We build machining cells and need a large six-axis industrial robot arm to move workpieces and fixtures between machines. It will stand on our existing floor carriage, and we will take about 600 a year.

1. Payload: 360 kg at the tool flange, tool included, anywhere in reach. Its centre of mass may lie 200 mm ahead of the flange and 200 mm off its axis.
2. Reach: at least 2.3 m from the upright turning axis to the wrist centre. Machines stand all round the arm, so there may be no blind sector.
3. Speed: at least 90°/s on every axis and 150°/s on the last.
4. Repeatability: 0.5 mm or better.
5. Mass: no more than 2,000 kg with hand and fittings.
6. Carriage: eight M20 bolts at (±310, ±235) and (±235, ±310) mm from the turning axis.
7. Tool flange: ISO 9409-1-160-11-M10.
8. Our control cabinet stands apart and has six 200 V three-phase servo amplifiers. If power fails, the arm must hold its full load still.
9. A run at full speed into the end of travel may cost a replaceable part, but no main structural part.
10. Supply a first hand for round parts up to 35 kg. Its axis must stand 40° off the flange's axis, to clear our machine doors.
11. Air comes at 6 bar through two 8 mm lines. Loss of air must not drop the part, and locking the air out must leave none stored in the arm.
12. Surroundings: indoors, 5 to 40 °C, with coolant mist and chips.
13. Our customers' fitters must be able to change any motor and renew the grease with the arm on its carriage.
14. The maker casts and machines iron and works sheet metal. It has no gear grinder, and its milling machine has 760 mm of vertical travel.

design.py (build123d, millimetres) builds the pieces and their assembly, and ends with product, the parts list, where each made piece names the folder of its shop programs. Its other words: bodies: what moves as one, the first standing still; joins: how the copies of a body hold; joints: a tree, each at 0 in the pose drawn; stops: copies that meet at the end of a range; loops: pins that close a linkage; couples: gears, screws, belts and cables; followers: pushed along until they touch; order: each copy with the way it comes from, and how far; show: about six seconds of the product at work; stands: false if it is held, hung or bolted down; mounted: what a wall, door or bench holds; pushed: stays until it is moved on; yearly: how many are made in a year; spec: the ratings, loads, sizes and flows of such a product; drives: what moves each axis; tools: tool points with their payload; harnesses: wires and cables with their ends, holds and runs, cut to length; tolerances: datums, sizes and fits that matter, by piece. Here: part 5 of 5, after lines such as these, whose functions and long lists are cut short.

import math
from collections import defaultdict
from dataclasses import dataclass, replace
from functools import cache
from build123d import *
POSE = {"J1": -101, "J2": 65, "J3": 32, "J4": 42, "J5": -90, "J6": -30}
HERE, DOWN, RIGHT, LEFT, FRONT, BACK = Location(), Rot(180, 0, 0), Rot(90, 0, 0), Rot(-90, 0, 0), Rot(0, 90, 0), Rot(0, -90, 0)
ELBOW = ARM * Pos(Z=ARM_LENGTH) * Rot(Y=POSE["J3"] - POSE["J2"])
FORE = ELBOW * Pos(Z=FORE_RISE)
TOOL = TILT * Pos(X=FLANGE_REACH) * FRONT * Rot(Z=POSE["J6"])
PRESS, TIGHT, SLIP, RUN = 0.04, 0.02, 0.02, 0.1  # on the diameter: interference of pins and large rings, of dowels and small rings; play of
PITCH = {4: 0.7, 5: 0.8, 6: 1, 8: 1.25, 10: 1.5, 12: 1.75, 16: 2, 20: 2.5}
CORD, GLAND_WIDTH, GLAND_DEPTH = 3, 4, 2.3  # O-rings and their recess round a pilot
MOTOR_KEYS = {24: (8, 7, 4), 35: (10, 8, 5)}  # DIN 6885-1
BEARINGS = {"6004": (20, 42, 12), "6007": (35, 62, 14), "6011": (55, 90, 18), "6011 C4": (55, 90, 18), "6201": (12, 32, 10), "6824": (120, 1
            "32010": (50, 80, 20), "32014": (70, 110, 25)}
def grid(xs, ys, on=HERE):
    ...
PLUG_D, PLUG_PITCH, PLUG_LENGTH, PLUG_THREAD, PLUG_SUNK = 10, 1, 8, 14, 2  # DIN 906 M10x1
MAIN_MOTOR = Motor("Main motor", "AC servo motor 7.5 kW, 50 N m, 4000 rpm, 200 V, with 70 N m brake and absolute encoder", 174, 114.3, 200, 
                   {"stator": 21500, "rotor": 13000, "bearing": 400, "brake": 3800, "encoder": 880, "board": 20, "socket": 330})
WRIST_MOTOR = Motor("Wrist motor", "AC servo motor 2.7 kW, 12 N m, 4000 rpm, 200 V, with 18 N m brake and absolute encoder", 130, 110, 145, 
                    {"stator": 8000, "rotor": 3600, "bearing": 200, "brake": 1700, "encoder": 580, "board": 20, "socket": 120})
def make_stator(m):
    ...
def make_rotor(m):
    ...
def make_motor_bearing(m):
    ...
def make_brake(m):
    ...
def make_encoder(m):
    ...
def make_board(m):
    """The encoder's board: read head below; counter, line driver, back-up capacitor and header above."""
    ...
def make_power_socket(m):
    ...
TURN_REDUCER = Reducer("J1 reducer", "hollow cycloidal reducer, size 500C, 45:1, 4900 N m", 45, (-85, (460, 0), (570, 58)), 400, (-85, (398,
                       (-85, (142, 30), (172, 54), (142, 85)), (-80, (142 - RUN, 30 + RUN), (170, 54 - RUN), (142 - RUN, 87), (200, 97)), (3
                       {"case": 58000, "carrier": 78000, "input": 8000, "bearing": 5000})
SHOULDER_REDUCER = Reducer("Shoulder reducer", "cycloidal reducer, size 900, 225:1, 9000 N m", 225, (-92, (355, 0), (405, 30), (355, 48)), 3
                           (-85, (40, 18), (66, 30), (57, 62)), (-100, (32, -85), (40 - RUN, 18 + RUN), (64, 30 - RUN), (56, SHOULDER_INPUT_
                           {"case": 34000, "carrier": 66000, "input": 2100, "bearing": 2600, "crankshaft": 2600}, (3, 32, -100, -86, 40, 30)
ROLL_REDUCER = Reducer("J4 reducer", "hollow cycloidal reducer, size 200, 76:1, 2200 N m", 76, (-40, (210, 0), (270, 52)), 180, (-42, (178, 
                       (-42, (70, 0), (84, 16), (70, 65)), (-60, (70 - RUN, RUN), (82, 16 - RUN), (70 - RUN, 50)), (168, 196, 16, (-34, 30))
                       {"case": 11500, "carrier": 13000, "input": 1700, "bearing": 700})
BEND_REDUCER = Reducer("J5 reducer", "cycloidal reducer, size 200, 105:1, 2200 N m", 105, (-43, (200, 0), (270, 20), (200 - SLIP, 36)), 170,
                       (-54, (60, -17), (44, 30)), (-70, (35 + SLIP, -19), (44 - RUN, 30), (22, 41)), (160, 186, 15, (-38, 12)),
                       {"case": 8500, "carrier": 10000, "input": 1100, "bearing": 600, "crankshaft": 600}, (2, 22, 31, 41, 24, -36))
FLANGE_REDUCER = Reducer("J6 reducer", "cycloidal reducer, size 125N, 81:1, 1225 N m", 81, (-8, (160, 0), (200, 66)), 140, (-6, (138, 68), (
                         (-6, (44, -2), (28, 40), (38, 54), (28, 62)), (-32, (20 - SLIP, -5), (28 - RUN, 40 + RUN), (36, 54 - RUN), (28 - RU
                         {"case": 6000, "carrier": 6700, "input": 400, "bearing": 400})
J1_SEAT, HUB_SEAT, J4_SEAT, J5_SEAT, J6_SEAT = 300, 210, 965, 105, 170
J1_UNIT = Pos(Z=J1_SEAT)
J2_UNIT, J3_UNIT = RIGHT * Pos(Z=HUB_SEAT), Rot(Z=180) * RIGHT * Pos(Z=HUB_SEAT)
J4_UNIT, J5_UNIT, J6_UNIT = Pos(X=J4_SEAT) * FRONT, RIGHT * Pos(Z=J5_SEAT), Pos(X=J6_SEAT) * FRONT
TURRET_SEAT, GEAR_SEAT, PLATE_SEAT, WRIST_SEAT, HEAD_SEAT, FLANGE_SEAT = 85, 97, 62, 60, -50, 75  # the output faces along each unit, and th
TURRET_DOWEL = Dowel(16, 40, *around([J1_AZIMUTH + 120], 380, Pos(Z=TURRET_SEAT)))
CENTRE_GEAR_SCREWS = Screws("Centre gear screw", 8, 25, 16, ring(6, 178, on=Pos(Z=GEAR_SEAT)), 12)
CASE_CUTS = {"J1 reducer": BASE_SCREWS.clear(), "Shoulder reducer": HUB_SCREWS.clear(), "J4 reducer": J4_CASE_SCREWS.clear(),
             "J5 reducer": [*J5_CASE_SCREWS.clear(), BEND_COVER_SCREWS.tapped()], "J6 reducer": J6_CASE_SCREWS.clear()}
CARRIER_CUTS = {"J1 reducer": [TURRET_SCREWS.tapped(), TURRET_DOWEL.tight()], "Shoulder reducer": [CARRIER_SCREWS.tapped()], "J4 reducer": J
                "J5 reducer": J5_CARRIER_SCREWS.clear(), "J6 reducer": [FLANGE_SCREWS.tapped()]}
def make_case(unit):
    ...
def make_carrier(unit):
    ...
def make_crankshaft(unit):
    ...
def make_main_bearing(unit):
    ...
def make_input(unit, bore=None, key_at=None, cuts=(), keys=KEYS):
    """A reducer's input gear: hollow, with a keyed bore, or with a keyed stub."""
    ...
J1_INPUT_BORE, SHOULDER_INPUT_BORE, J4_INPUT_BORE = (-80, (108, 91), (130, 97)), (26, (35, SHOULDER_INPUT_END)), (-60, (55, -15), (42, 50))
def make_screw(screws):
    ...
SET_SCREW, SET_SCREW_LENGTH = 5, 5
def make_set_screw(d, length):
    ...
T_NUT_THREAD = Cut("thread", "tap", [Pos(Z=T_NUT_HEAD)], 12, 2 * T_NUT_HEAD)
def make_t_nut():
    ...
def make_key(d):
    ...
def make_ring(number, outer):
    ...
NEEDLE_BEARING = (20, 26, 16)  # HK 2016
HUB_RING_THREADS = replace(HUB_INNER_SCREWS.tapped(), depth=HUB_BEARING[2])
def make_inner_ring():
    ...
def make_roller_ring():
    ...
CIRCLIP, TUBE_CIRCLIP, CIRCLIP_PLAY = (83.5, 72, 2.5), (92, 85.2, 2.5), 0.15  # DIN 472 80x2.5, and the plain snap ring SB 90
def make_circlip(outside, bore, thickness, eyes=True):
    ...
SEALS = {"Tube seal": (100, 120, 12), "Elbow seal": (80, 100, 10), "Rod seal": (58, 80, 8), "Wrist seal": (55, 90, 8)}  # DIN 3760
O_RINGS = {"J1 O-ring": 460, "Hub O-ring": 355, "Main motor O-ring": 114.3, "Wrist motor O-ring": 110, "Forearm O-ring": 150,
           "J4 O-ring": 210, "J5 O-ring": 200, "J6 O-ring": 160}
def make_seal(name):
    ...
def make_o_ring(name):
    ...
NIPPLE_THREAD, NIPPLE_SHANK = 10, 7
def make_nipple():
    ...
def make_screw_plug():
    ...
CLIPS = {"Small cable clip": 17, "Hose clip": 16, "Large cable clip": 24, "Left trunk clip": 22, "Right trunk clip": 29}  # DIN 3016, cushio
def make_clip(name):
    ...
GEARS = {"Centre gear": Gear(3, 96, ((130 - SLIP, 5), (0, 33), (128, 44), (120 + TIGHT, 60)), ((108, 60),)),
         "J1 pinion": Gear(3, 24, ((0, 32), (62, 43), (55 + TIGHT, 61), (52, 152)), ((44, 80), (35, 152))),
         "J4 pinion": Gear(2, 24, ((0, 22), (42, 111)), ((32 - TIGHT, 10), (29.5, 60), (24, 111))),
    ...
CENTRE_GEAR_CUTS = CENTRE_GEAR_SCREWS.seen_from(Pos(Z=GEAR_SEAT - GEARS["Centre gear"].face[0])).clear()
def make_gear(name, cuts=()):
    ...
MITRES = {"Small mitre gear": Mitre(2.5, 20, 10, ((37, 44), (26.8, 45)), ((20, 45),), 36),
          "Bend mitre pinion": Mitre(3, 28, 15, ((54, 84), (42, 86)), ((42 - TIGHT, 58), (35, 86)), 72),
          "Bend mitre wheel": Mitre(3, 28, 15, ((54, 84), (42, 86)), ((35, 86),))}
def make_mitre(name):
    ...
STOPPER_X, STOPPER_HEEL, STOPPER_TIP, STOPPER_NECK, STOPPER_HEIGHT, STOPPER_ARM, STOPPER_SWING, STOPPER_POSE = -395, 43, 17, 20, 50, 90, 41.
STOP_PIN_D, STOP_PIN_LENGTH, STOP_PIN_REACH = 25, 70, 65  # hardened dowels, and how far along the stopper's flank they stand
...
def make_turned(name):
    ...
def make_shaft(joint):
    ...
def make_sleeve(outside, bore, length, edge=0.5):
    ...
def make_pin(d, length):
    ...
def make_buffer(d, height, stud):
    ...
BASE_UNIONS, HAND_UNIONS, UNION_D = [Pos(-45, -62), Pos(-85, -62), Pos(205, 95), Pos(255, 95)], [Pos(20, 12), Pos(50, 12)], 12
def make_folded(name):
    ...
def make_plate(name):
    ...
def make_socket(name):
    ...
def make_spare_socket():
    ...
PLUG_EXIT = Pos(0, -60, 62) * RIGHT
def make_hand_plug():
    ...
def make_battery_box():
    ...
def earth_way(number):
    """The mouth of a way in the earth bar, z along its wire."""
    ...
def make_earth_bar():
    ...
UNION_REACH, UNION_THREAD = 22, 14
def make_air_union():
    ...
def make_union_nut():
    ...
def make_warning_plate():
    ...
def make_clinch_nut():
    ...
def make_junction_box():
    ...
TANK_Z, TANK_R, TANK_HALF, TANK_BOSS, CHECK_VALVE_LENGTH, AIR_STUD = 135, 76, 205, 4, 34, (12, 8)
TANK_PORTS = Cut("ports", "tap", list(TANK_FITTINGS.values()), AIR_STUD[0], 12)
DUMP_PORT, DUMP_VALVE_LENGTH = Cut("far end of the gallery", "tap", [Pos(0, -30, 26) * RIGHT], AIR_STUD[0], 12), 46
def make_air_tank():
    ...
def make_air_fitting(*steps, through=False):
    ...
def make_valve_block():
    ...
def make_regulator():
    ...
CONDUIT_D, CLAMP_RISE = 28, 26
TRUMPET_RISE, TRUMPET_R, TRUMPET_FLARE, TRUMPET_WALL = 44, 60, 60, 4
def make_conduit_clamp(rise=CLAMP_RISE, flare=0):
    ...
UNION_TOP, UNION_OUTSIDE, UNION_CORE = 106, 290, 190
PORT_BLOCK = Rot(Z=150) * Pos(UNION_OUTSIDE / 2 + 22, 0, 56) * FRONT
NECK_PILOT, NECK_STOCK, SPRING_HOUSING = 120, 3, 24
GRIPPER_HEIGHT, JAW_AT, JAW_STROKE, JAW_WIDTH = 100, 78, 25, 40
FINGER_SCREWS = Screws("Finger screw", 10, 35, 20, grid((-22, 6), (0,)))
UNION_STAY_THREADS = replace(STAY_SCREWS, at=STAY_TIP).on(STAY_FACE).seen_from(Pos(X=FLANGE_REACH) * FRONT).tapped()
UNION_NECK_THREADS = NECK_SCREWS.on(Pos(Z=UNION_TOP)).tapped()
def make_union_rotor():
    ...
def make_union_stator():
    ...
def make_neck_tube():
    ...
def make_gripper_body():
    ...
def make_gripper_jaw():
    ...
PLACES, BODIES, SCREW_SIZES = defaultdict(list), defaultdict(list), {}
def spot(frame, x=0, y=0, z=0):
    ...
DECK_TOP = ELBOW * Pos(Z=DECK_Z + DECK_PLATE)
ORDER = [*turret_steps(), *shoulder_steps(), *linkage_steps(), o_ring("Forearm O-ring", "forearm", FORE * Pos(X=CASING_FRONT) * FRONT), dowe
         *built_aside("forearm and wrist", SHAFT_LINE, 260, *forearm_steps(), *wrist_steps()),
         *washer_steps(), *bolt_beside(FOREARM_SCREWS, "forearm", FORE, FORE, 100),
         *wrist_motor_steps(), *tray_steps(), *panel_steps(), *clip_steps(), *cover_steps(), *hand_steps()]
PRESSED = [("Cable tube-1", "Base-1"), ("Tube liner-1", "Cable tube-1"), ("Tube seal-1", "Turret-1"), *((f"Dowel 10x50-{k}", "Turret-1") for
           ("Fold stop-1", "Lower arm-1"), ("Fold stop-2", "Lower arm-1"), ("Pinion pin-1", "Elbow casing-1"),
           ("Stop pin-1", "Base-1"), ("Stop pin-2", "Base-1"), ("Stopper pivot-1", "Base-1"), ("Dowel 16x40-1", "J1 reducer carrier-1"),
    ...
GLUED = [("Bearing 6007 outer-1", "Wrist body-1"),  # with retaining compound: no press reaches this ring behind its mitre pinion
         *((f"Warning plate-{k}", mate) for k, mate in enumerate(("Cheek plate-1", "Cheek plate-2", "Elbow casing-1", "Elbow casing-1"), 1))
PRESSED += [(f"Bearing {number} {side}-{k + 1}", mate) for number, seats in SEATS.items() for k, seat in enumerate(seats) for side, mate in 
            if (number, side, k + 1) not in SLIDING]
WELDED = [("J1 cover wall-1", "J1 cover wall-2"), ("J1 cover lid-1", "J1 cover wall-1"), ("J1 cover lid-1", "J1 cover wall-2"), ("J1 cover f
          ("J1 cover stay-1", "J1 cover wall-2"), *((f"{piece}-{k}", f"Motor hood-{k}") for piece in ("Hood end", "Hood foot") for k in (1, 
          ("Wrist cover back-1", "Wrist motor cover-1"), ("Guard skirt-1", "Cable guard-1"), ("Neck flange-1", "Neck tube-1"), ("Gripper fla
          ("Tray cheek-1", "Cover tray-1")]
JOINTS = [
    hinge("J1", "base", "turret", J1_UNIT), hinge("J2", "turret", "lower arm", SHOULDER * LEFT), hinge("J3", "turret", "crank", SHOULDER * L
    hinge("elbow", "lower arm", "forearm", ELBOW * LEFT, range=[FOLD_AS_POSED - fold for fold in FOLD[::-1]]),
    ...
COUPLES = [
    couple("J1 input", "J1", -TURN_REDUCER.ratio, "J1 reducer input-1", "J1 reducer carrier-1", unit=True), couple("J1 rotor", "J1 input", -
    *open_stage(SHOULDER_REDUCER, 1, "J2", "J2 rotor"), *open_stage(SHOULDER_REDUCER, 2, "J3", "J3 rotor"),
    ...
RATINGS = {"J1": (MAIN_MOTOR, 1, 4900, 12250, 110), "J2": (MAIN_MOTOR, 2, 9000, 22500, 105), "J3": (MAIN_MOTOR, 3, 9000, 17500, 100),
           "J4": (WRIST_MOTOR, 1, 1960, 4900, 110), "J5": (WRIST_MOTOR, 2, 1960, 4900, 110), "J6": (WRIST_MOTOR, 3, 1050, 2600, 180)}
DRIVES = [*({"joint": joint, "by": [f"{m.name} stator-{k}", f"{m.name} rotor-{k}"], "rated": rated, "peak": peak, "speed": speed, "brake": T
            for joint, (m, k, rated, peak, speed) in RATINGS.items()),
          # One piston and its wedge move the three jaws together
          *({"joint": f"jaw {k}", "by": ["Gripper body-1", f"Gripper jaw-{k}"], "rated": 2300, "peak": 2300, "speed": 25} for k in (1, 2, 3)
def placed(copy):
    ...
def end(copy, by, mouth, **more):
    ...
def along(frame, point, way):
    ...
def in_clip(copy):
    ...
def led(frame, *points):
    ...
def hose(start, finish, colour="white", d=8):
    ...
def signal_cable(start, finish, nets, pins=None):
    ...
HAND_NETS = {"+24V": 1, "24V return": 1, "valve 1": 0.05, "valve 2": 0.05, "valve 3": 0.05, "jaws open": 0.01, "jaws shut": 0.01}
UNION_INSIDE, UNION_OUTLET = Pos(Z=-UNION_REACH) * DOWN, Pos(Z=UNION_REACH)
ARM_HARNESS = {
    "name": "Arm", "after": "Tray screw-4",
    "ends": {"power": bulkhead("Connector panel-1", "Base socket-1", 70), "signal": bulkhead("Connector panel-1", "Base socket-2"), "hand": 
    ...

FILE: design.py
HAND_FEED = {
    "name": "Hand feed", "after": "Hand plug-1",
    "ends": {"plug": {**end("Hand plug-1", "heavy-duty", PLUG_EXIT, amps=10), "on": "Panel socket-1", "drawn": "Hand plug-1"},
             "box": end("Junction box-1", "lead", Pos(41, 55, 95) * FRONT), **{f"air {k}": end(f"Air union-{k}", "fitting", UNION_OUTLET) for k in (1, 2)},
             "regulator": end("Regulator-1", "fitting", Pos(0, -28, 45) * RIGHT), "pilot": end("Dump valve-1", "fitting", Pos(Z=DUMP_VALVE_LENGTH))},
    "holds": {"loop": along(ELBOW, (-400, -190, 10), (1, -0.4, 0)), "cover": in_clip("Hose clip-1"), "apron": in_clip("Hose clip-2")},
    "runs": [["plug", 135, "loop"], *([f"air {k}", length, *led(ELBOW, (-490, -100, 5)), "loop"] for k, length in ((1, 250), (2, 220))),
             {"via": ["loop", 295, "cover", 375, *led(ELBOW, (10, -210, 200)), "apron"], "cover": "ties"},
             ["apron", 165, "regulator"], ["apron", 175, "pilot"],
             {"via": ["apron", 600, *led(ELBOW, (195, -135, 375), (198, -110, 480), (115, -50, 575), (45, 35, 575)), "box"], "cover": "conduit 8"}],
    "cables": [signal_cable("plug", "box", HAND_NETS), hose("air 1", "regulator"), hose("air 2", "pilot")]}
SENSOR_NETS = {net: min(amps, 0.1) for net, amps in HAND_NETS.items() if "valve" not in net}
VALVE_NETS = {net: min(amps, 0.15) for net, amps in HAND_NETS.items() if "valve" in net or "return" in net}
UNION_INLETS = grid((0,), (-25, 0, 25), PORT_BLOCK)
HAND_DRESS = {
    "name": "Hand dress",
    "ends": {"box": end("Junction box-1", "lead", Pos(41, 20, 40) * FRONT), "sensors": end("Rotary union stator-1", "M12 4", UNION_INLETS[2]),
             **{f"valve {k}": end("Valve block-1", "fitting", Pos(x, 30, 26) * LEFT) for k, x in ((1, -8), (2, 8))},
             **{f"union {k}": end("Rotary union stator-1", "fitting", UNION_INLETS[k - 1]) for k in (1, 2)}},
    "holds": {"mouth": along(DECK_TOP, (185, 20, 36), (1, 0, -0.45)), **{f"clamp {k}": {"by": f"Conduit clamp-{k}", **along(placed(f"Conduit clamp-{k}"), (0, 0, CLAMP_RISE), (1, 0, 0))} for k in (1, 2, 3)},
              "trumpet": {"by": "Conduit trumpet-1", **along(placed("Conduit trumpet-1"), (0, 0, TRUMPET_RISE), (1, 0, 0))}},
    "runs": [["box", 230, "mouth"], ["valve 1", 160, "mouth"], ["valve 2", 145, "mouth"],
             {"via": ["mouth", 210, "clamp 1", 202, "clamp 2", 203, "trumpet", 1500, *led(FORE, (900, 100, 160), (1090, 200, 0), (1300, 230, -190), (1480, 280, -80), (1470, 230, 110)), "clamp 3"],
              "cover": "conduit 21"},
             ["clamp 3", 245, "union 1"], ["clamp 3", 260, "union 2"], ["clamp 3", 305, "sensors"]],
    "cables": [signal_cable("box", "sensors", SENSOR_NETS), *(hose(f"valve {k}", f"union {k}", "black") for k in (1, 2))]}


def link(name, start, length, finish, cable, *points):
    return {"name": name, "ends": {"a": start, "b": finish}, "runs": [["a", length, *points, "b"]], "cables": [cable]}


def earth_link(k, side, length):
    ends = {"bar": end("Earth bar-1", "ferrule", earth_way(len(RATINGS) + k)), "frame": end("Base socket-1", "ferrule", Pos(0, side * 52, -8) * DOWN)}
    return {"name": f"Earth link {k}", "after": ARM_HARNESS["after"], "ends": ends, "runs": [["bar", length, "frame"]], "wires": [["PE", "bar.1", "frame.1", "10 mm2 green-yellow PTFE flex 600 V"]]}


HARNESSES = [
    ARM_HARNESS, earth_link(1, 1, 165), earth_link(2, -1, 135), HAND_FEED, HAND_DRESS,
    link("Tank feed", end("Regulator-1", "fitting", Pos(0, 28, 55) * LEFT), 310, end("Check valve-1", "fitting", Pos(Z=CHECK_VALVE_LENGTH)), hose("a", "b", "black")),
    link("Valve feed", end("Air tank-1", "fitting", Pos(0, -TANK_R, TANK_Z) * RIGHT), 255, end("Valve block-1", "fitting", Pos(-32, 0, 22) * BACK), hose("a", "b", "black")),
    link("Valve lead", end("Junction box-1", "lead", Pos(41, -45, 50) * FRONT), 90, end("Valve block-1", "lead", Pos(-30, 0, 60) * BACK), signal_cable("a", "b", VALVE_NETS)),
    *({**link(name, end("Rotary union rotor-1", by, Pos(x, y, UNION_TOP + 6)), 190, end("Gripper body-1", by, Pos(-x, -y, -SPRING_HOUSING) * DOWN), cable), "after": "@neck"} for name, by, x, y, cable in (
        ("Jaws open", "fitting", 22, 38, hose("a", "b", "black", 6)), ("Jaws shut", "fitting", 22, -38, hose("a", "b", "black", 6)),
        ("Jaw sensors", "lead", -44, 0, signal_cable("a", "b", SENSOR_NETS))))]

# ---------------------------------------------------------------- list of pieces
YELLOW, GREY, BLACK = "#f0c400 paint", "#46484a paint", "black paint"
IRON, CAST_ALUMINIUM, ALUMINIUM, SHEET, MILD = "ductile iron", "aluminium A356", "aluminium 6061-T6", "steel DC01", "mild steel S235"
C45, ALLOY, CASE_STEEL = "steel C45", "alloy steel 42CrMo4", "case-hardening steel 16MnCr5"
MADE = [(IRON, GREY, ["Base"]), (IRON, YELLOW, ["Turret", "Cheek plate", "Lower arm", "Crank", "Link rod", "Elbow casing", "Wrist body", "Tilting housing"]),
        (CAST_ALUMINIUM, YELLOW, ["Forearm"]), (ALUMINIUM, YELLOW, ["Bend cover"]), (ALUMINIUM, BLACK, ["Elbow cap", "Rod cap"]), (CASE_STEEL, "steel", list(GEARS)),
        (ALLOY, "steel", ["Elbow pin", "Rod pin", "J4 shaft", "J5 shaft"]), (ALLOY, "blackened steel", ["Swing stopper", "Stopper pivot", "J1 stop dog"]), ("hardened shaft steel", "steel", ["J6 shaft", "Side shaft"]),
        (C45, "steel", ["Cable tube", "Elbow spacer", "Elbow end plate", "Rod end plate", "Bearing cartridge", "Main motor washer", "Wrist motor washer"]),
        ("acetal (POM)", "black plastic", ["Tube liner"]), ("structural steel S355", "blackened steel", ["Shoulder stopper"]),
        (C45, "blackened steel", ["Tool flange", "Gripper finger"]), (MILD, "blackened steel", ["Fold stop"]), (ALUMINIUM, "aluminium", ["Guard post", "Deck post"]),
        (SHEET, YELLOW, ["Motor hood", "Hood end", "Hood foot", "J1 cover wall", "J1 cover lid", "J1 cover foot", "J1 cover stay", "Wrist motor cover", "Wrist cover back"]),
        (MILD, YELLOW, ["Cover tray", "Gear cover", "Cable guard", "Guard skirt", "Harness mast", "Turret mast", "Hand panel", "Tray cheek"]), (MILD, GREY, ["Connector panel", "Stopper bridge"]),
        (MILD, BLACK, ["Equipment deck", "Deck apron", "Union stay", "Neck flange", "Gripper flange", "Neck tube"]), ("rubber NBR", "black rubber", ["Gear cover gasket"])]


def bought(sold_as, finish, grams, cuts=(), stud=None, **more):
    """A bought piece, with its tapped holes or its stud (diameter, length, and a pitch that isn't coarse)."""
    threads = [{"male": False, "d": cut.d, "pitch": PITCH[cut.d], "from": spot(at), "to": spot(at, z=-cut.depth)} for cut in cuts if cut.kind == "tap" for at in cut.at]
    if stud:
        threads.append({"male": True, "d": stud[0], "pitch": (*stud, PITCH[stud[0]])[2], "from": [0, 0, 0], "to": [0, 0, -stud[1]]})
    return {"bought": sold_as, "finish": finish, "grams": grams, **({"threads": threads} if threads else {}), **more}


def bearing_name(number):
    size = "x".join(map(str, BEARINGS[number]))
    return f"tapered roller bearing {number}, {size}" if number.startswith("3") else f"sealed ball bearing {number[:4]}-2RS{number[4:]}, {size}"


MOTOR_FINISH = {"stator": BLACK, "rotor": "steel", "bearing": "steel", "brake": "blackened steel", "encoder": "#c0281e plastic", "board": "#1d6b3a plastic", "socket": "zinc steel"}
GRIPPER_NAME, UNION_NAME = "three-jaw gripper with pneumatic cylinder and grip-keeping springs, size 200, 6 bar", "rotary air union with slip ring for ISO 9409-1-160, two ways"
HUB_BEARING_NAME = "sealed crossed roller bearing RU 297 with mounting holes and grease nipple, 210x380x40"
PIECES = {
    **{name: {"folder": name.lower().replace(" ", "_"), "material": material, "finish": finish} for material, finish, names in MADE for name in names},
    **{f"{m.name} {part}": bought(m.sold_as, MOTOR_FINISH[part], grams, [m.end_screw.tapped()] * (part == "rotor")) for m in (MAIN_MOTOR, WRIST_MOTOR) for part, grams in m.grams.items()},
    **{f"{unit.name} {part}": bought(unit.sold_as, "blackened steel" if part == "case" else "steel", grams,
                                     {"case": CASE_CUTS, "carrier": CARRIER_CUTS, "input": {"J1 reducer": [CENTRE_GEAR_SCREWS.tapped()]}}.get(part, {}).get(unit.name, ()))
       for unit in (TURN_REDUCER, SHOULDER_REDUCER, ROLL_REDUCER, BEND_REDUCER, FLANGE_REDUCER) for part, grams in unit.grams.items()},
    **{name: bought(f"hardened mitre gear, module {gear.module}, {gear.teeth} teeth, bore {'/'.join(str(round(d)) for d, _ in gear.inside)}", "steel", 190 if gear.bore < 30 else 700, gear.lock_cuts)
       for name, gear in MITRES.items()},
    **{f"Bearing {number} {side}": {"bought": bearing_name(number), "finish": "steel", "material": "bearing steel 100Cr6"} for number in BEARINGS for side in ("inner", "outer")},
    **{name: bought(f"shaft seal DIN 3760 {'x'.join(map(str, size))} NBR", "black rubber", 40, material="rubber NBR") for name, size in SEALS.items()},
    **{name: {"bought": f"ORING {bore}x{CORD}", "material": "rubber NBR"} for name, bore in O_RINGS.items()},
    **{name: {"bought": f"ISO4762 M{screws.d}x{screws.length}", "finish": "blackened steel"} for name, screws in SCREW_SIZES.items()},
    "Set screw": {"bought": f"ISO4026 M{SET_SCREW}x{SET_SCREW_LENGTH}"}, "Rod pin plug": {"bought": f"ISO4026 M{PIN_THREAD}x{PIN_PLUG_LENGTH}"}, "Clinch nut": {"bought": "CLINCH M6"},
    "Stop pin": bought(f"hardened dowel pin ISO 8735 {STOP_PIN_D} m6 x {STOP_PIN_LENGTH}", "blackened steel", 250),
    **{pin.name: {"bought": f"ISO2338 {pin.d}x{pin.length}"} for pin in (TURRET_DOWEL, FOREARM_DOWEL, *CHEEK_DOWELS)},
    "Hub roller ring": bought(HUB_BEARING_NAME, "steel", 12500, material="bearing steel 100Cr6"),
    "Hub inner ring": bought(HUB_BEARING_NAME, "steel", 8800, [HUB_RING_THREADS], material="bearing steel 100Cr6"),
    "Rod circlip": bought("circlip DIN 472 80x2.5", "blackened steel", 22, material="spring steel", flexible=True),
    "Forearm circlip": bought("circlip SB 90x2.5, a plain snap ring for bores", "blackened steel", 17, material="spring steel", flexible=True),
    "Forearm washer": {"bought": "ISO7089 M12"}, "Pivot washer": bought("large washer ISO 7094 16", "blackened steel", 85),
    "Screw plug": bought(f"taper screw plug DIN 906 M{PLUG_D}x{PLUG_PITCH}", "zinc steel", 4, stud=(PLUG_D, PLUG_LENGTH, PLUG_PITCH)),
    "Rod shims": bought("shims DIN 988 50x62, a pack of 2.5 mm", "steel", 21), "Union nut": {"bought": f"ISO4035 M{UNION_D}"},
    "Tool pin": {"bought": f"ISO2338 {TOOL_PIN}x20"}, "Pinion pin": {"bought": f"ISO2338 {PINION_PIN.d}x{PINION_PIN.length}"},
    "Key 6x6": bought("parallel key DIN 6885 A 6x6x20", "steel", 5), "Key 8x5": bought("parallel key DIN 6885-3 A 8x5x20", "steel", 6),
    "Earth bar": bought(f"brass earth bar, {EARTH_WAYS} screw terminals for one wire of 2.5 to 16 mm2 each", "brass", 115),
    "Earth lock washer": bought("serrated lock washer DIN 6798 A 6.4", "zinc steel", 0.4),
    "Shim": bought(f"shim DIN 988 20x28x{SHIM}", "steel", 2),
    "Needle bearing": bought("sealed drawn cup needle bearing HK 2016-2RS, 20x26x16", "steel", 17),
    "Sealing cap": bought("gearbox end cap 92x8 NBR", "black rubber", 70, material="rubber NBR"),
    "T-nut": bought("T-slot nut DIN 508 M12x14, class 10", "blackened steel", 35, [T_NUT_THREAD]),
    **{f"{place} buffer": bought("polyurethane stop buffer 40x15 on a steel plate with M8x12 stud", "black rubber", 45, stud=STOP_BUFFER_STUD) for place in ("Shoulder", "Fold")},
    "Grease nipple": bought("grease nipple M10", "zinc steel", 9, stud=(NIPPLE_THREAD, NIPPLE_SHANK)),
    "Warning plate": bought("self-adhesive aluminium warning plate 40x28x1, hold the arm before the motor comes off", YELLOW, 3),
    "Air union": bought("bulkhead air union M12 for 8 mm hose", "brass", 45, stud=(UNION_D, UNION_THREAD)),
    "Panel socket": bought("heavy-duty bulkhead socket, size 10 B, modular insert", "grey paint", 260),
    "Base socket": bought("heavy-duty bulkhead socket, size 24 B, modular insert", "grey paint", 450),
    "Spare socket": bought("empty bulkhead housing with cover, for a cable of the user's", "grey paint", 60),
    "Check valve": bought("non-return valve M12 for 8 mm hose", "brass", 30, stud=AIR_STUD),
    "Dump valve": bought("dump valve M12 with silencer, normally open, shut by pilot air from an 8 mm hose", "black paint", 70, stud=AIR_STUD),
    "Tank gauge": bought("pressure gauge 40 mm, 0 to 10 bar, M12 at the back", "black paint", 60, stud=AIR_STUD), "Drain cock": bought("drain cock M12", "brass", 25, stud=AIR_STUD),
    "Hand plug": bought("heavy-duty hood with side entry and locking clip, size 10 B", "grey paint", 240),
    **{name: bought(f"cushioned cable clip DIN 3016, {d} mm", "zinc steel", d) for name, d in CLIPS.items()},
    "Battery box": bought("panel battery box with four 1.5 V D cells and a 0.5 A fuse, 6 V", "black plastic", 720),
    "Junction box": bought("junction box 160x82x112 with terminals, IP65", "light grey plastic", 900),
    "Air tank": bought("air reservoir 6 litres, 10 bar", "light grey paint", 4200, [TANK_PORTS]),
    "Valve block": bought("valve block, three 5/2 solenoid valves 24 V 1 W", "black plastic", 800, [DUMP_PORT]),
    "Regulator": bought("air pressure regulator with gauge", "light grey paint", 600),
    "Conduit clamp": bought(f"conduit clamp {CONDUIT_D}", "black plastic", 30),
    "Conduit trumpet": bought(f"conduit clamp {CONDUIT_D} with a bend-limiting trumpet of radius {TRUMPET_R}", "black plastic", 80),
    "Rotary union rotor": bought(UNION_NAME, "blackened steel", 8000, [UNION_NECK_THREADS]), "Rotary union stator": bought(UNION_NAME, BLACK, 7000, [UNION_STAY_THREADS]),
    "Gripper body": bought(GRIPPER_NAME, "#2c2e30 paint", 13000), "Gripper jaw": bought(GRIPPER_NAME, "blackened steel", 800, [FINGER_SCREWS.tapped()])}


FINE_SEATS = ("pin seat", "pivot seat", "shaft bearing seat")
# Seats that put a third bearing on a motor's axis are cut after the datum has been probed.
IN_LINE = 0.04
SHOULDER_STACK = 0.08  # each way, on the faces that set the width of the joined hubs and of the room for them between the cheeks


def toleranced(cuts, seat, face, pilot, position=0.1, in_line=(), stack=()):
    """A casting's fits, from the face (a diameter on it) and the pilot by which it seats. Tight seats are drawn at the middle of their band."""
    grade = lambda cut: ("h" if cut.kind == "spigot" else "JS" if round(cut.d, 1) != cut.d else "H") + ("6" if cut.name in FINE_SEATS else "7")
    zone = lambda at: position if (at.position - seat.position).length < 300 else 0.2
    fits = [{"at": spot(at, z=-min(cut.depth / 2, 10)), "d": cut.inner if cut.kind == "spigot" else cut.d, "size": grade(cut), "position": IN_LINE if cut.name in in_line else zone(at)}
            for cut in cuts if cut.kind in ("seat", "fit", "spigot") or cut.name in in_line for at in cut.at]
    faces = [{"at": point, "place": SHOULDER_STACK} for point in stack]
    return {"general": "ISO 2768-mK", "datums": [spot(seat, face / 2), spot(seat, abs(pilot) / 2, 0, math.copysign(4, -pilot))], "features": fits + faces}

# A pilot that stands out of its face is negative.
TOLERANCES = {"Base": toleranced(BASE_CUTS, J1_UNIT, 490, TURN_REDUCER.pilot),
              "Turret": toleranced(TURRET_CUTS, J1_UNIT * Pos(Z=TURRET_SEAT) * DOWN, 460, -490, 0.15, ["J1 motor pilot", "pinion bearing seat"], [spot(face, 240) for face in CHEEK_FACES]),
              "Cheek plate": toleranced(CHEEK_PLATE_CUTS, DOWN, 480, 2 * RUN - CHEEK_BORE, stack=[spot(UNIT_IN_PLATE, 150, 0, PLATE_SEAT)]),
              "Lower arm": toleranced(ARM_CUTS, J2_UNIT, 392, SHOULDER_REDUCER.pilot, 0.15, stack=[spot(HUB_BEARING_SEAT, 131)]),
              "Crank": toleranced(CRANK_CUTS, J3_UNIT, 392, SHOULDER_REDUCER.pilot, stack=[spot(CRANK_SEAT, 175)]),
              "Link rod": toleranced(ROD_CUTS, ROD_PIVOTS[0] * Pos(Z=ROD_EYE), 100, 80 - PRESS),
              "Elbow casing": toleranced(CASING_CUTS, ROLL_AXIS * Pos(Z=CASING_FRONT), 200, FOREARM_PILOT, in_line=["motor pilot", "pinion pin seat"]),
              "Forearm": toleranced(FOREARM_CUTS, Pos(X=CASING_FRONT) * BACK, 200, RUN / 2 - FOREARM_PILOT, 0.15),
              "Wrist body": toleranced(WRIST_BODY_CUTS, Pos(X=WRIST_BACK) * BACK, 190, 100), "Tilting housing": toleranced(TILT_CUTS, J5_UNIT, 260, BEND_REDUCER.pilot),
              "together": [["Turret", "Cheek plate"]]}


def fitted(name, piece):
    return [piece.moved(place) for place in PLACES[name]]


if __name__ == "__main__":
    assembly = Compound(children=[
        *fitted("Base", make_base()),  # Base
        *fitted("Turret", make_turret()),  # Turret
        *fitted("Cheek plate", make_cheek_plate()),  # Cheek plate
        *fitted("Lower arm", make_lower_arm()),  # Lower arm
        *fitted("Crank", make_crank()),  # Crank
        *fitted("Link rod", make_link_rod()),  # Link rod
        *fitted("Elbow casing", make_elbow_casing()),  # Elbow casing
        *fitted("Wrist body", make_wrist_body()),  # Wrist body
        *fitted("Tilting housing", make_tilting_housing()),  # Tilting housing
        *fitted("Forearm", make_forearm()),  # Forearm
        *fitted("Bend cover", make_turned("Bend cover")),  # Bend cover
        *fitted("Elbow cap", make_turned("Elbow cap")),  # Elbow cap
        *fitted("Rod cap", make_turned("Rod cap")),  # Rod cap
        *fitted("Centre gear", make_gear("Centre gear", CENTRE_GEAR_CUTS)),  # Centre gear
        *fitted("J1 pinion", make_gear("J1 pinion")),  # J1 pinion
        *fitted("J4 pinion", make_gear("J4 pinion")),  # J4 pinion
        *fitted("J5 pinion", make_gear("J5 pinion")),  # J5 pinion
        *fitted("J6 pinion", make_gear("J6 pinion")),  # J6 pinion
        *fitted("J4 gear", make_gear("J4 gear")),  # J4 gear
        *fitted("J5 gear", make_gear("J5 gear")),  # J5 gear
        *fitted("J6 gear", make_gear("J6 gear")),  # J6 gear
        *fitted("Side gear", make_gear("Side gear")),  # Side gear
        *fitted("Elbow pin", make_turned("Elbow pin")),  # Elbow pin
        *fitted("Rod pin", make_turned("Rod pin")),  # Rod pin
        *fitted("J4 shaft", make_shaft("J4")),  # J4 shaft
        *fitted("J5 shaft", make_shaft("J5")),  # J5 shaft
        *fitted("Swing stopper", make_plate("Swing stopper")),  # Swing stopper
        *fitted("Stopper pivot", make_turned("Stopper pivot")),  # Stopper pivot
        *fitted("J6 shaft", make_shaft("J6")),  # J6 shaft
        *fitted("Side shaft", make_turned("Side shaft")),  # Side shaft
        *fitted("Cable tube", make_turned("Cable tube")),  # Cable tube
        *fitted("Elbow spacer", make_turned("Elbow spacer")),  # Elbow spacer
        *fitted("Elbow end plate", make_turned("Elbow end plate")),  # Elbow end plate
        *fitted("Tube liner", make_turned("Tube liner")),  # Tube liner
        *fitted("Main motor washer", make_turned("Main motor washer")),  # Main motor washer
        *fitted("Wrist motor washer", make_turned("Wrist motor washer")),  # Wrist motor washer
        *fitted("Rod end plate", make_turned("Rod end plate")),  # Rod end plate
        *fitted("Bearing cartridge", make_turned("Bearing cartridge")),  # Bearing cartridge
        *fitted("Tool flange", make_turned("Tool flange")),  # Tool flange
        *fitted("J1 stop dog", make_plate("J1 stop dog")),  # J1 stop dog
        *fitted("Fold stop", make_turned("Fold stop")),  # Fold stop
        *fitted("Gripper finger", make_plate("Gripper finger")),  # Gripper finger
        *fitted("Guard post", make_turned("Guard post")),  # Guard post
        *fitted("Deck post", make_turned("Deck post")),  # Deck post
        *fitted("Motor hood", make_folded("Motor hood")),  # Motor hood
        *fitted("Hood end", make_plate("Hood end")),  # Hood end
        *fitted("Hood foot", make_plate("Hood foot")),  # Hood foot
        *fitted("J1 cover wall", make_folded("J1 cover wall")),  # J1 cover wall
        *fitted("J1 cover lid", make_plate("J1 cover lid")),  # J1 cover lid
        *fitted("J1 cover foot", make_folded("J1 cover foot")),  # J1 cover foot
        *fitted("J1 cover stay", make_folded("J1 cover stay")),  # J1 cover stay
        *fitted("Wrist motor cover", make_folded("Wrist motor cover")),  # Wrist motor cover
        *fitted("Wrist cover back", make_plate("Wrist cover back")),  # Wrist cover back
        *fitted("Cover tray", make_folded("Cover tray")),  # Cover tray
        *fitted("Gear cover", make_plate("Gear cover")),  # Gear cover
        *fitted("Cable guard", make_folded("Cable guard")),  # Cable guard
        *fitted("Guard skirt", make_plate("Guard skirt")),  # Guard skirt
        *fitted("Harness mast", make_folded("Harness mast")),  # Harness mast
        *fitted("Turret mast", make_folded("Turret mast")),  # Turret mast
        *fitted("Hand panel", make_plate("Hand panel")),  # Hand panel
        *fitted("Tray cheek", make_plate("Tray cheek")),  # Tray cheek
        *fitted("Shoulder stopper", make_plate("Shoulder stopper")),  # Shoulder stopper
        *fitted("Gripper flange", make_plate("Gripper flange")),  # Gripper flange
        *fitted("Connector panel", make_plate("Connector panel")),  # Connector panel
        *fitted("Stopper bridge", make_folded("Stopper bridge")),  # Stopper bridge
        *fitted("Equipment deck", make_plate("Equipment deck")),  # Equipment deck
        *fitted("Deck apron", make_folded("Deck apron")),  # Deck apron
        *fitted("Union stay", make_plate("Union stay")),  # Union stay
        *fitted("Neck flange", make_plate("Neck flange")),  # Neck flange
        *fitted("Neck tube", make_neck_tube()),  # Neck tube
        *fitted("Gear cover gasket", make_plate("Gear cover gasket")),  # Gear cover gasket
        *fitted("Main motor stator", make_stator(MAIN_MOTOR)),  # Main motor stator
        *fitted("Main motor rotor", make_rotor(MAIN_MOTOR)),  # Main motor rotor
        *fitted("Main motor bearing", make_motor_bearing(MAIN_MOTOR)),  # Main motor bearing
        *fitted("Main motor brake", make_brake(MAIN_MOTOR)),  # Main motor brake
        *fitted("Main motor encoder", make_encoder(MAIN_MOTOR)),  # Main motor encoder
        *fitted("Main motor board", make_board(MAIN_MOTOR)),  # Main motor board
        *fitted("Main motor socket", make_power_socket(MAIN_MOTOR)),  # Main motor socket
        *fitted("Wrist motor stator", make_stator(WRIST_MOTOR)),  # Wrist motor stator
        *fitted("Wrist motor rotor", make_rotor(WRIST_MOTOR)),  # Wrist motor rotor
        *fitted("Wrist motor bearing", make_motor_bearing(WRIST_MOTOR)),  # Wrist motor bearing
        *fitted("Wrist motor brake", make_brake(WRIST_MOTOR)),  # Wrist motor brake
        *fitted("Wrist motor encoder", make_encoder(WRIST_MOTOR)),  # Wrist motor encoder
        *fitted("Wrist motor board", make_board(WRIST_MOTOR)),  # Wrist motor board
        *fitted("Wrist motor socket", make_power_socket(WRIST_MOTOR)),  # Wrist motor socket
        *fitted("J1 reducer case", make_case(TURN_REDUCER)),  # J1 reducer case
        *fitted("J1 reducer carrier", make_carrier(TURN_REDUCER)),  # J1 reducer carrier
        *fitted("J1 reducer input", make_input(TURN_REDUCER, J1_INPUT_BORE, cuts=[CENTRE_GEAR_SCREWS.tapped()])),  # J1 reducer input
        *fitted("J1 reducer bearing", make_main_bearing(TURN_REDUCER)),  # J1 reducer bearing
        *fitted("Shoulder reducer case", make_case(SHOULDER_REDUCER)),  # Shoulder reducer case
        *fitted("Shoulder reducer carrier", make_carrier(SHOULDER_REDUCER)),  # Shoulder reducer carrier
        *fitted("Shoulder reducer input", make_input(SHOULDER_REDUCER, SHOULDER_INPUT_BORE, keys=MOTOR_KEYS)),  # Shoulder reducer input
        *fitted("Shoulder reducer bearing", make_main_bearing(SHOULDER_REDUCER)),  # Shoulder reducer bearing
        *fitted("Shoulder reducer crankshaft", make_crankshaft(SHOULDER_REDUCER)),  # Shoulder reducer crankshaft
        *fitted("J4 reducer case", make_case(ROLL_REDUCER)),  # J4 reducer case
        *fitted("J4 reducer carrier", make_carrier(ROLL_REDUCER)),  # J4 reducer carrier
        *fitted("J4 reducer input", make_input(ROLL_REDUCER, J4_INPUT_BORE)),  # J4 reducer input
        *fitted("J4 reducer bearing", make_main_bearing(ROLL_REDUCER)),  # J4 reducer bearing
        *fitted("J5 reducer case", make_case(BEND_REDUCER)),  # J5 reducer case
        *fitted("J5 reducer carrier", make_carrier(BEND_REDUCER)),  # J5 reducer carrier
        *fitted("J5 reducer input", make_input(BEND_REDUCER, key_at=-40)),  # J5 reducer input
        *fitted("J5 reducer bearing", make_main_bearing(BEND_REDUCER)),  # J5 reducer bearing
        *fitted("J5 reducer crankshaft", make_crankshaft(BEND_REDUCER)),  # J5 reducer crankshaft
        *fitted("J6 reducer case", make_case(FLANGE_REDUCER)),  # J6 reducer case
        *fitted("J6 reducer carrier", make_carrier(FLANGE_REDUCER)),  # J6 reducer carrier
        *fitted("J6 reducer input", make_input(FLANGE_REDUCER, key_at=SIDE_CENTRES + MITRE_KEY - J6_SEAT)),  # J6 reducer input
        *fitted("J6 reducer bearing", make_main_bearing(FLANGE_REDUCER)),  # J6 reducer bearing
        *fitted("Small mitre gear", make_mitre("Small mitre gear")),  # Small mitre gear
        *fitted("Bend mitre pinion", make_mitre("Bend mitre pinion")),  # Bend mitre pinion
        *fitted("Bend mitre wheel", make_mitre("Bend mitre wheel")),  # Bend mitre wheel
        *fitted("Bearing 6004 inner", make_ring("6004", outer=False)),  # Bearing 6004 inner
        *fitted("Bearing 6004 outer", make_ring("6004", outer=True)),  # Bearing 6004 outer
        *fitted("Bearing 6007 inner", make_ring("6007", outer=False)),  # Bearing 6007 inner
        *fitted("Bearing 6007 outer", make_ring("6007", outer=True)),  # Bearing 6007 outer
        *fitted("Bearing 6011 inner", make_ring("6011", outer=False)),  # Bearing 6011 inner
        *fitted("Bearing 6011 outer", make_ring("6011", outer=True)),  # Bearing 6011 outer
        *fitted("Bearing 6011 C4 inner", make_ring("6011 C4", outer=False)),  # Bearing 6011 C4 inner
        *fitted("Bearing 6011 C4 outer", make_ring("6011 C4", outer=True)),  # Bearing 6011 C4 outer
        *fitted("Bearing 6201 inner", make_ring("6201", outer=False)),  # Bearing 6201 inner
        *fitted("Bearing 6201 outer", make_ring("6201", outer=True)),  # Bearing 6201 outer
        *fitted("Bearing 6824 inner", make_ring("6824", outer=False)),  # Bearing 6824 inner
        *fitted("Bearing 6824 outer", make_ring("6824", outer=True)),  # Bearing 6824 outer
        *fitted("Hub inner ring", make_inner_ring()),  # Hub inner ring
        *fitted("Hub roller ring", make_roller_ring()),  # Hub roller ring
        *fitted("Bearing 32010 inner", make_ring("32010", outer=False)),  # Bearing 32010 inner
        *fitted("Bearing 32010 outer", make_ring("32010", outer=True)),  # Bearing 32010 outer
        *fitted("Bearing 32014 inner", make_ring("32014", outer=False)),  # Bearing 32014 inner
        *fitted("Bearing 32014 outer", make_ring("32014", outer=True)),  # Bearing 32014 outer
        *fitted("Tube seal", make_seal("Tube seal")),  # Tube seal
        *fitted("Elbow seal", make_seal("Elbow seal")),  # Elbow seal
        *fitted("Rod seal", make_seal("Rod seal")),  # Rod seal
        *fitted("Wrist seal", make_seal("Wrist seal")),  # Wrist seal
        *fitted("J1 O-ring", make_o_ring("J1 O-ring")),  # J1 O-ring
        *fitted("Hub O-ring", make_o_ring("Hub O-ring")),  # Hub O-ring
        *fitted("Main motor O-ring", make_o_ring("Main motor O-ring")),  # Main motor O-ring
        *fitted("Wrist motor O-ring", make_o_ring("Wrist motor O-ring")),  # Wrist motor O-ring
        *fitted("Forearm O-ring", make_o_ring("Forearm O-ring")),  # Forearm O-ring
        *fitted("J4 O-ring", make_o_ring("J4 O-ring")),  # J4 O-ring
        *fitted("J5 O-ring", make_o_ring("J5 O-ring")),  # J5 O-ring
        *fitted("J6 O-ring", make_o_ring("J6 O-ring")),  # J6 O-ring
        *fitted("Mast screw", make_screw(SCREW_SIZES["Mast screw"])),  # Mast screw
        *fitted("Earth screw", make_screw(SCREW_SIZES["Earth screw"])),  # Earth screw
        *fitted("J1 case screw", make_screw(SCREW_SIZES["J1 case screw"])),  # J1 case screw
        *fitted("Centre gear screw", make_screw(SCREW_SIZES["Centre gear screw"])),  # Centre gear screw
        *fitted("Bridge screw", make_screw(SCREW_SIZES["Bridge screw"])),  # Bridge screw
        *fitted("Dog screw", make_screw(SCREW_SIZES["Dog screw"])),  # Dog screw
        *fitted("Turret screw", make_screw(SCREW_SIZES["Turret screw"])),  # Turret screw
        *fitted("Main motor screw", make_screw(SCREW_SIZES["Main motor screw"])),  # Main motor screw
        *fitted("Hub screw", make_screw(SCREW_SIZES["Hub screw"])),  # Hub screw
        *fitted("Inner ring screw", make_screw(SCREW_SIZES["Inner ring screw"])),  # Inner ring screw
        *fitted("Outer ring screw", make_screw(SCREW_SIZES["Outer ring screw"])),  # Outer ring screw
        *fitted("Cheek screw", make_screw(SCREW_SIZES["Cheek screw"])),  # Cheek screw
        *fitted("Carrier screw", make_screw(SCREW_SIZES["Carrier screw"])),  # Carrier screw
        *fitted("Elbow end screw", make_screw(SCREW_SIZES["Elbow end screw"])),  # Elbow end screw
        *fitted("Elbow cap screw", make_screw(SCREW_SIZES["Elbow cap screw"])),  # Elbow cap screw
        *fitted("Rod end screw", make_screw(SCREW_SIZES["Rod end screw"])),  # Rod end screw
        *fitted("Rod cap screw", make_screw(SCREW_SIZES["Rod cap screw"])),  # Rod cap screw
        *fitted("J4 carrier screw", make_screw(SCREW_SIZES["J4 carrier screw"])),  # J4 carrier screw
        *fitted("J4 case screw", make_screw(SCREW_SIZES["J4 case screw"])),  # J4 case screw
        *fitted("J5 carrier screw", make_screw(SCREW_SIZES["J5 carrier screw"])),  # J5 carrier screw
        *fitted("J5 case screw", make_screw(SCREW_SIZES["J5 case screw"])),  # J5 case screw
        *fitted("Bend cover screw", make_screw(SCREW_SIZES["Bend cover screw"])),  # Bend cover screw
        *fitted("Cartridge screw", make_screw(SCREW_SIZES["Cartridge screw"])),  # Cartridge screw
        *fitted("Gear cover screw", make_screw(SCREW_SIZES["Gear cover screw"])),  # Gear cover screw
        *fitted("J6 case screw", make_screw(SCREW_SIZES["J6 case screw"])),  # J6 case screw
        *fitted("Flange screw", make_screw(SCREW_SIZES["Flange screw"])),  # Flange screw
        *fitted("Forearm screw", make_screw(SCREW_SIZES["Forearm screw"])),  # Forearm screw
        *fitted("Wrist motor screw", make_screw(SCREW_SIZES["Wrist motor screw"])),  # Wrist motor screw
        *fitted("Tray screw", make_screw(SCREW_SIZES["Tray screw"])),  # Tray screw
        *fitted("Socket screw", make_screw(SCREW_SIZES["Socket screw"])),  # Socket screw
        *fitted("Hand panel screw", make_screw(SCREW_SIZES["Hand panel screw"])),  # Hand panel screw
        *fitted("Battery box screw", make_screw(SCREW_SIZES["Battery box screw"])),  # Battery box screw
        *fitted("Panel screw", make_screw(SCREW_SIZES["Panel screw"])),  # Panel screw
        *fitted("Clip screw", make_screw(SCREW_SIZES["Clip screw"])),  # Clip screw
        *fitted("Guard screw", make_screw(SCREW_SIZES["Guard screw"])),  # Guard screw
        *fitted("Cover foot screw", make_screw(SCREW_SIZES["Cover foot screw"])),  # Cover foot screw
        *fitted("Hood screw", make_screw(SCREW_SIZES["Hood screw"])),  # Hood screw
        *fitted("Cover screw", make_screw(SCREW_SIZES["Cover screw"])),  # Cover screw
        *fitted("Apron screw", make_screw(SCREW_SIZES["Apron screw"])),  # Apron screw
        *fitted("Deck screw", make_screw(SCREW_SIZES["Deck screw"])),  # Deck screw
        *fitted("Tongue screw", make_screw(SCREW_SIZES["Tongue screw"])),  # Tongue screw
        *fitted("Equipment screw", make_screw(SCREW_SIZES["Equipment screw"])),  # Equipment screw
        *fitted("Clamp screw", make_screw(SCREW_SIZES["Clamp screw"])),  # Clamp screw
        *fitted("Union screw", make_screw(SCREW_SIZES["Union screw"])),  # Union screw
        *fitted("Stay screw", make_screw(SCREW_SIZES["Stay screw"])),  # Stay screw
        *fitted("Neck screw", make_screw(SCREW_SIZES["Neck screw"])),  # Neck screw
        *fitted("Gripper screw", make_screw(SCREW_SIZES["Gripper screw"])),  # Gripper screw
        *fitted("Finger screw", make_screw(SCREW_SIZES["Finger screw"])),  # Finger screw
        *fitted("Pivot screw", make_screw(SCREW_SIZES["Pivot screw"])),  # Pivot screw
        *fitted("Stopper screw", make_screw(SCREW_SIZES["Stopper screw"])),  # Stopper screw
        *fitted("Turret mast screw", make_screw(SCREW_SIZES["Turret mast screw"])),  # Turret mast screw
        *fitted("Main motor draw bolt", make_screw(SCREW_SIZES["Main motor draw bolt"])),  # Main motor draw bolt
        *fitted("Wrist motor draw bolt", make_screw(SCREW_SIZES["Wrist motor draw bolt"])),  # Wrist motor draw bolt
        *fitted("Set screw", make_set_screw(SET_SCREW, SET_SCREW_LENGTH)),  # Set screw
        *fitted("Rod pin plug", make_set_screw(PIN_THREAD, PIN_PLUG_LENGTH)),  # Rod pin plug
        *fitted("Clinch nut", make_clinch_nut()),  # Clinch nut
        *fitted("Stop pin", make_pin(STOP_PIN_D + TIGHT, STOP_PIN_LENGTH)),  # Stop pin
        *fitted("Dowel 16x40", make_pin(TURRET_DOWEL.d, TURRET_DOWEL.length)),  # Dowel 16x40
        *fitted("Dowel 10x20", make_pin(FOREARM_DOWEL.d, FOREARM_DOWEL.length)),  # Dowel 10x20
        *fitted("Dowel 10x50", make_pin(CHEEK_DOWELS[0].d, CHEEK_DOWELS[0].length)),  # Dowel 10x50
        *fitted("Rod circlip", make_circlip(*CIRCLIP)),  # Rod circlip
        *fitted("Forearm circlip", make_circlip(*TUBE_CIRCLIP, eyes=False)),  # Forearm circlip
        *fitted("Forearm washer", make_sleeve(*FOREARM_WASHER, 0)),  # Forearm washer
        *fitted("Pivot washer", make_sleeve(*PIVOT_WASHER, 0)),  # Pivot washer
        *fitted("Screw plug", make_screw_plug()),  # Screw plug
        *fitted("Rod shims", make_sleeve(62, ROD_PIN_D + RUN, CIRCLIP[2], 0)),  # Rod shims
        *fitted("Union nut", make_union_nut()),  # Union nut
        *fitted("Tool pin", make_pin(TOOL_PIN, 20)),  # Tool pin
        *fitted("Pinion pin", make_pin(PINION_PIN.d, PINION_PIN.length)),  # Pinion pin
        *fitted("Key 6x6", make_key(20)),  # Key 6x6
        *fitted("Key 8x5", make_key(35)),  # Key 8x5
        *fitted("Earth bar", make_earth_bar()),  # Earth bar
        *fitted("Earth lock washer", make_sleeve(11, 6.4, EARTH_WASHER, 0)),  # Earth lock washer
        *fitted("Shim", make_sleeve(28, 20 + RUN, SHIM, 0)),  # Shim
        *fitted("Needle bearing", make_sleeve(NEEDLE_BEARING[1], NEEDLE_BEARING[0] + 2 * SLIP, NEEDLE_BEARING[2])),  # Needle bearing
        *fitted("Sealing cap", make_pin(92, 8)),  # Sealing cap
        *fitted("T-nut", make_t_nut()),  # T-nut
        *fitted("Shoulder buffer", make_buffer(STOP_BUFFER_D, STOP_BUFFER_HEIGHT, STOP_BUFFER_STUD)),  # Shoulder buffer
        *fitted("Fold buffer", make_buffer(STOP_BUFFER_D, STOP_BUFFER_HEIGHT, STOP_BUFFER_STUD)),  # Fold buffer
        *fitted("Grease nipple", make_nipple()),  # Grease nipple
        *fitted("Warning plate", make_warning_plate()),  # Warning plate
        *fitted("Air union", make_air_union()),  # Air union
        *fitted("Panel socket", make_socket("Panel socket")),  # Panel socket
        *fitted("Base socket", make_socket("Base socket")),  # Base socket
        *fitted("Spare socket", make_spare_socket()),  # Spare socket
        *fitted("Hand plug", make_hand_plug()),  # Hand plug
        *fitted("Check valve", make_air_fitting((15, CHECK_VALVE_LENGTH), through=True)),  # Check valve
        *fitted("Dump valve", make_air_fitting((15, 12), (24, 36), (15, DUMP_VALVE_LENGTH))),  # Dump valve
        *fitted("Tank gauge", make_air_fitting((15, 14), (40, 38))),  # Tank gauge
        *fitted("Drain cock", make_air_fitting((9, 16), (18, 24))),  # Drain cock
        *fitted("Small cable clip", make_clip("Small cable clip")),  # Small cable clip
        *fitted("Hose clip", make_clip("Hose clip")),  # Hose clip
        *fitted("Large cable clip", make_clip("Large cable clip")),  # Large cable clip
        *fitted("Left trunk clip", make_clip("Left trunk clip")),  # Left trunk clip
        *fitted("Right trunk clip", make_clip("Right trunk clip")),  # Right trunk clip
        *fitted("Battery box", make_battery_box()),  # Battery box
        *fitted("Junction box", make_junction_box()),  # Junction box
        *fitted("Air tank", make_air_tank()),  # Air tank
        *fitted("Valve block", make_valve_block()),  # Valve block
        *fitted("Regulator", make_regulator()),  # Regulator
        *fitted("Conduit clamp", make_conduit_clamp()),  # Conduit clamp
        *fitted("Conduit trumpet", make_conduit_clamp(TRUMPET_RISE, TRUMPET_FLARE)),  # Conduit trumpet
        *fitted("Rotary union rotor", make_union_rotor()),  # Rotary union rotor
        *fitted("Rotary union stator", make_union_stator()),  # Rotary union stator
        *fitted("Gripper body", make_gripper_body()),  # Gripper body
        *fitted("Gripper jaw", make_gripper_jaw()),  # Gripper jaw
    ])

product = {
    "name": "Six-axis industrial robot arm, 360 kg, parallel link",
    "yearly": 600,
    "pieces": PIECES,
    "bodies": dict(BODIES),
    "joins": [*([*pair, "press"] for pair in PRESSED), *([*pair, "weld"] for pair in WELDED), *([*pair, "glue"] for pair in GLUED),
              *([f"Rod circlip-{k}", "Link rod-1", "snap"] for k in (1, 2)), ["Forearm circlip-1", "Forearm-1", "snap"], ["Hand plug-1", "Panel socket-1", "clamp"]],
    "joints": JOINTS,
    "loops": [{"between": ["rod", "forearm"], "at": spot(ELBOW * EAR_PIN), "axis": [0, 1, 0]}],
    "couples": COUPLES,
    "followers": [{"joint": "stopper", "between": ["Swing stopper-1", "J1 stop dog-1"], "pushed": True}],
    "stops": [{"joint": "stopper", "at": side * STOPPER_SWING - STOPPER_POSE, "between": ["Swing stopper-1", f"Stop pin-{k}"]} for k, side in ((1, -1), (2, 1))],
    "drives": DRIVES,
    "tools": [{"on": "Tool flange-1", "at": spot(TOOL), "payload_kg": 360}],
    "harnesses": HARNESSES,
    "order": ORDER,
    "tolerances": TOLERANCES,
    "show": [{"move": {f"jaw {k}": -JAW_STROKE for k in (1, 2, 3)}, "seconds": 1},
             {"move": {"J2": -65, "J3": -32, "J4": -42, "J5": 90}, "seconds": 1.5},
             {"move": {"J1": 101, "J2": -35, "J3": -7, "J5": 155, "J6": 120}, "seconds": 1.5},
             {"move": {f"jaw {k}": 0 for k in (1, 2, 3)}, "seconds": 1},
             {"move": dict.fromkeys(POSE, 0), "seconds": 2}],
    "stands": False,
    "mounted": ["Base-1"],
    # 1720 kg of robot, and an estimated 85 kg of hand, motor covers and air equipment.
    "spec": {"grams": 1805000, "volts": 200, "watts": 3000, "mates": [["Tool flange-1", f"PCD {TOOL_CIRCLE}"]]},
}
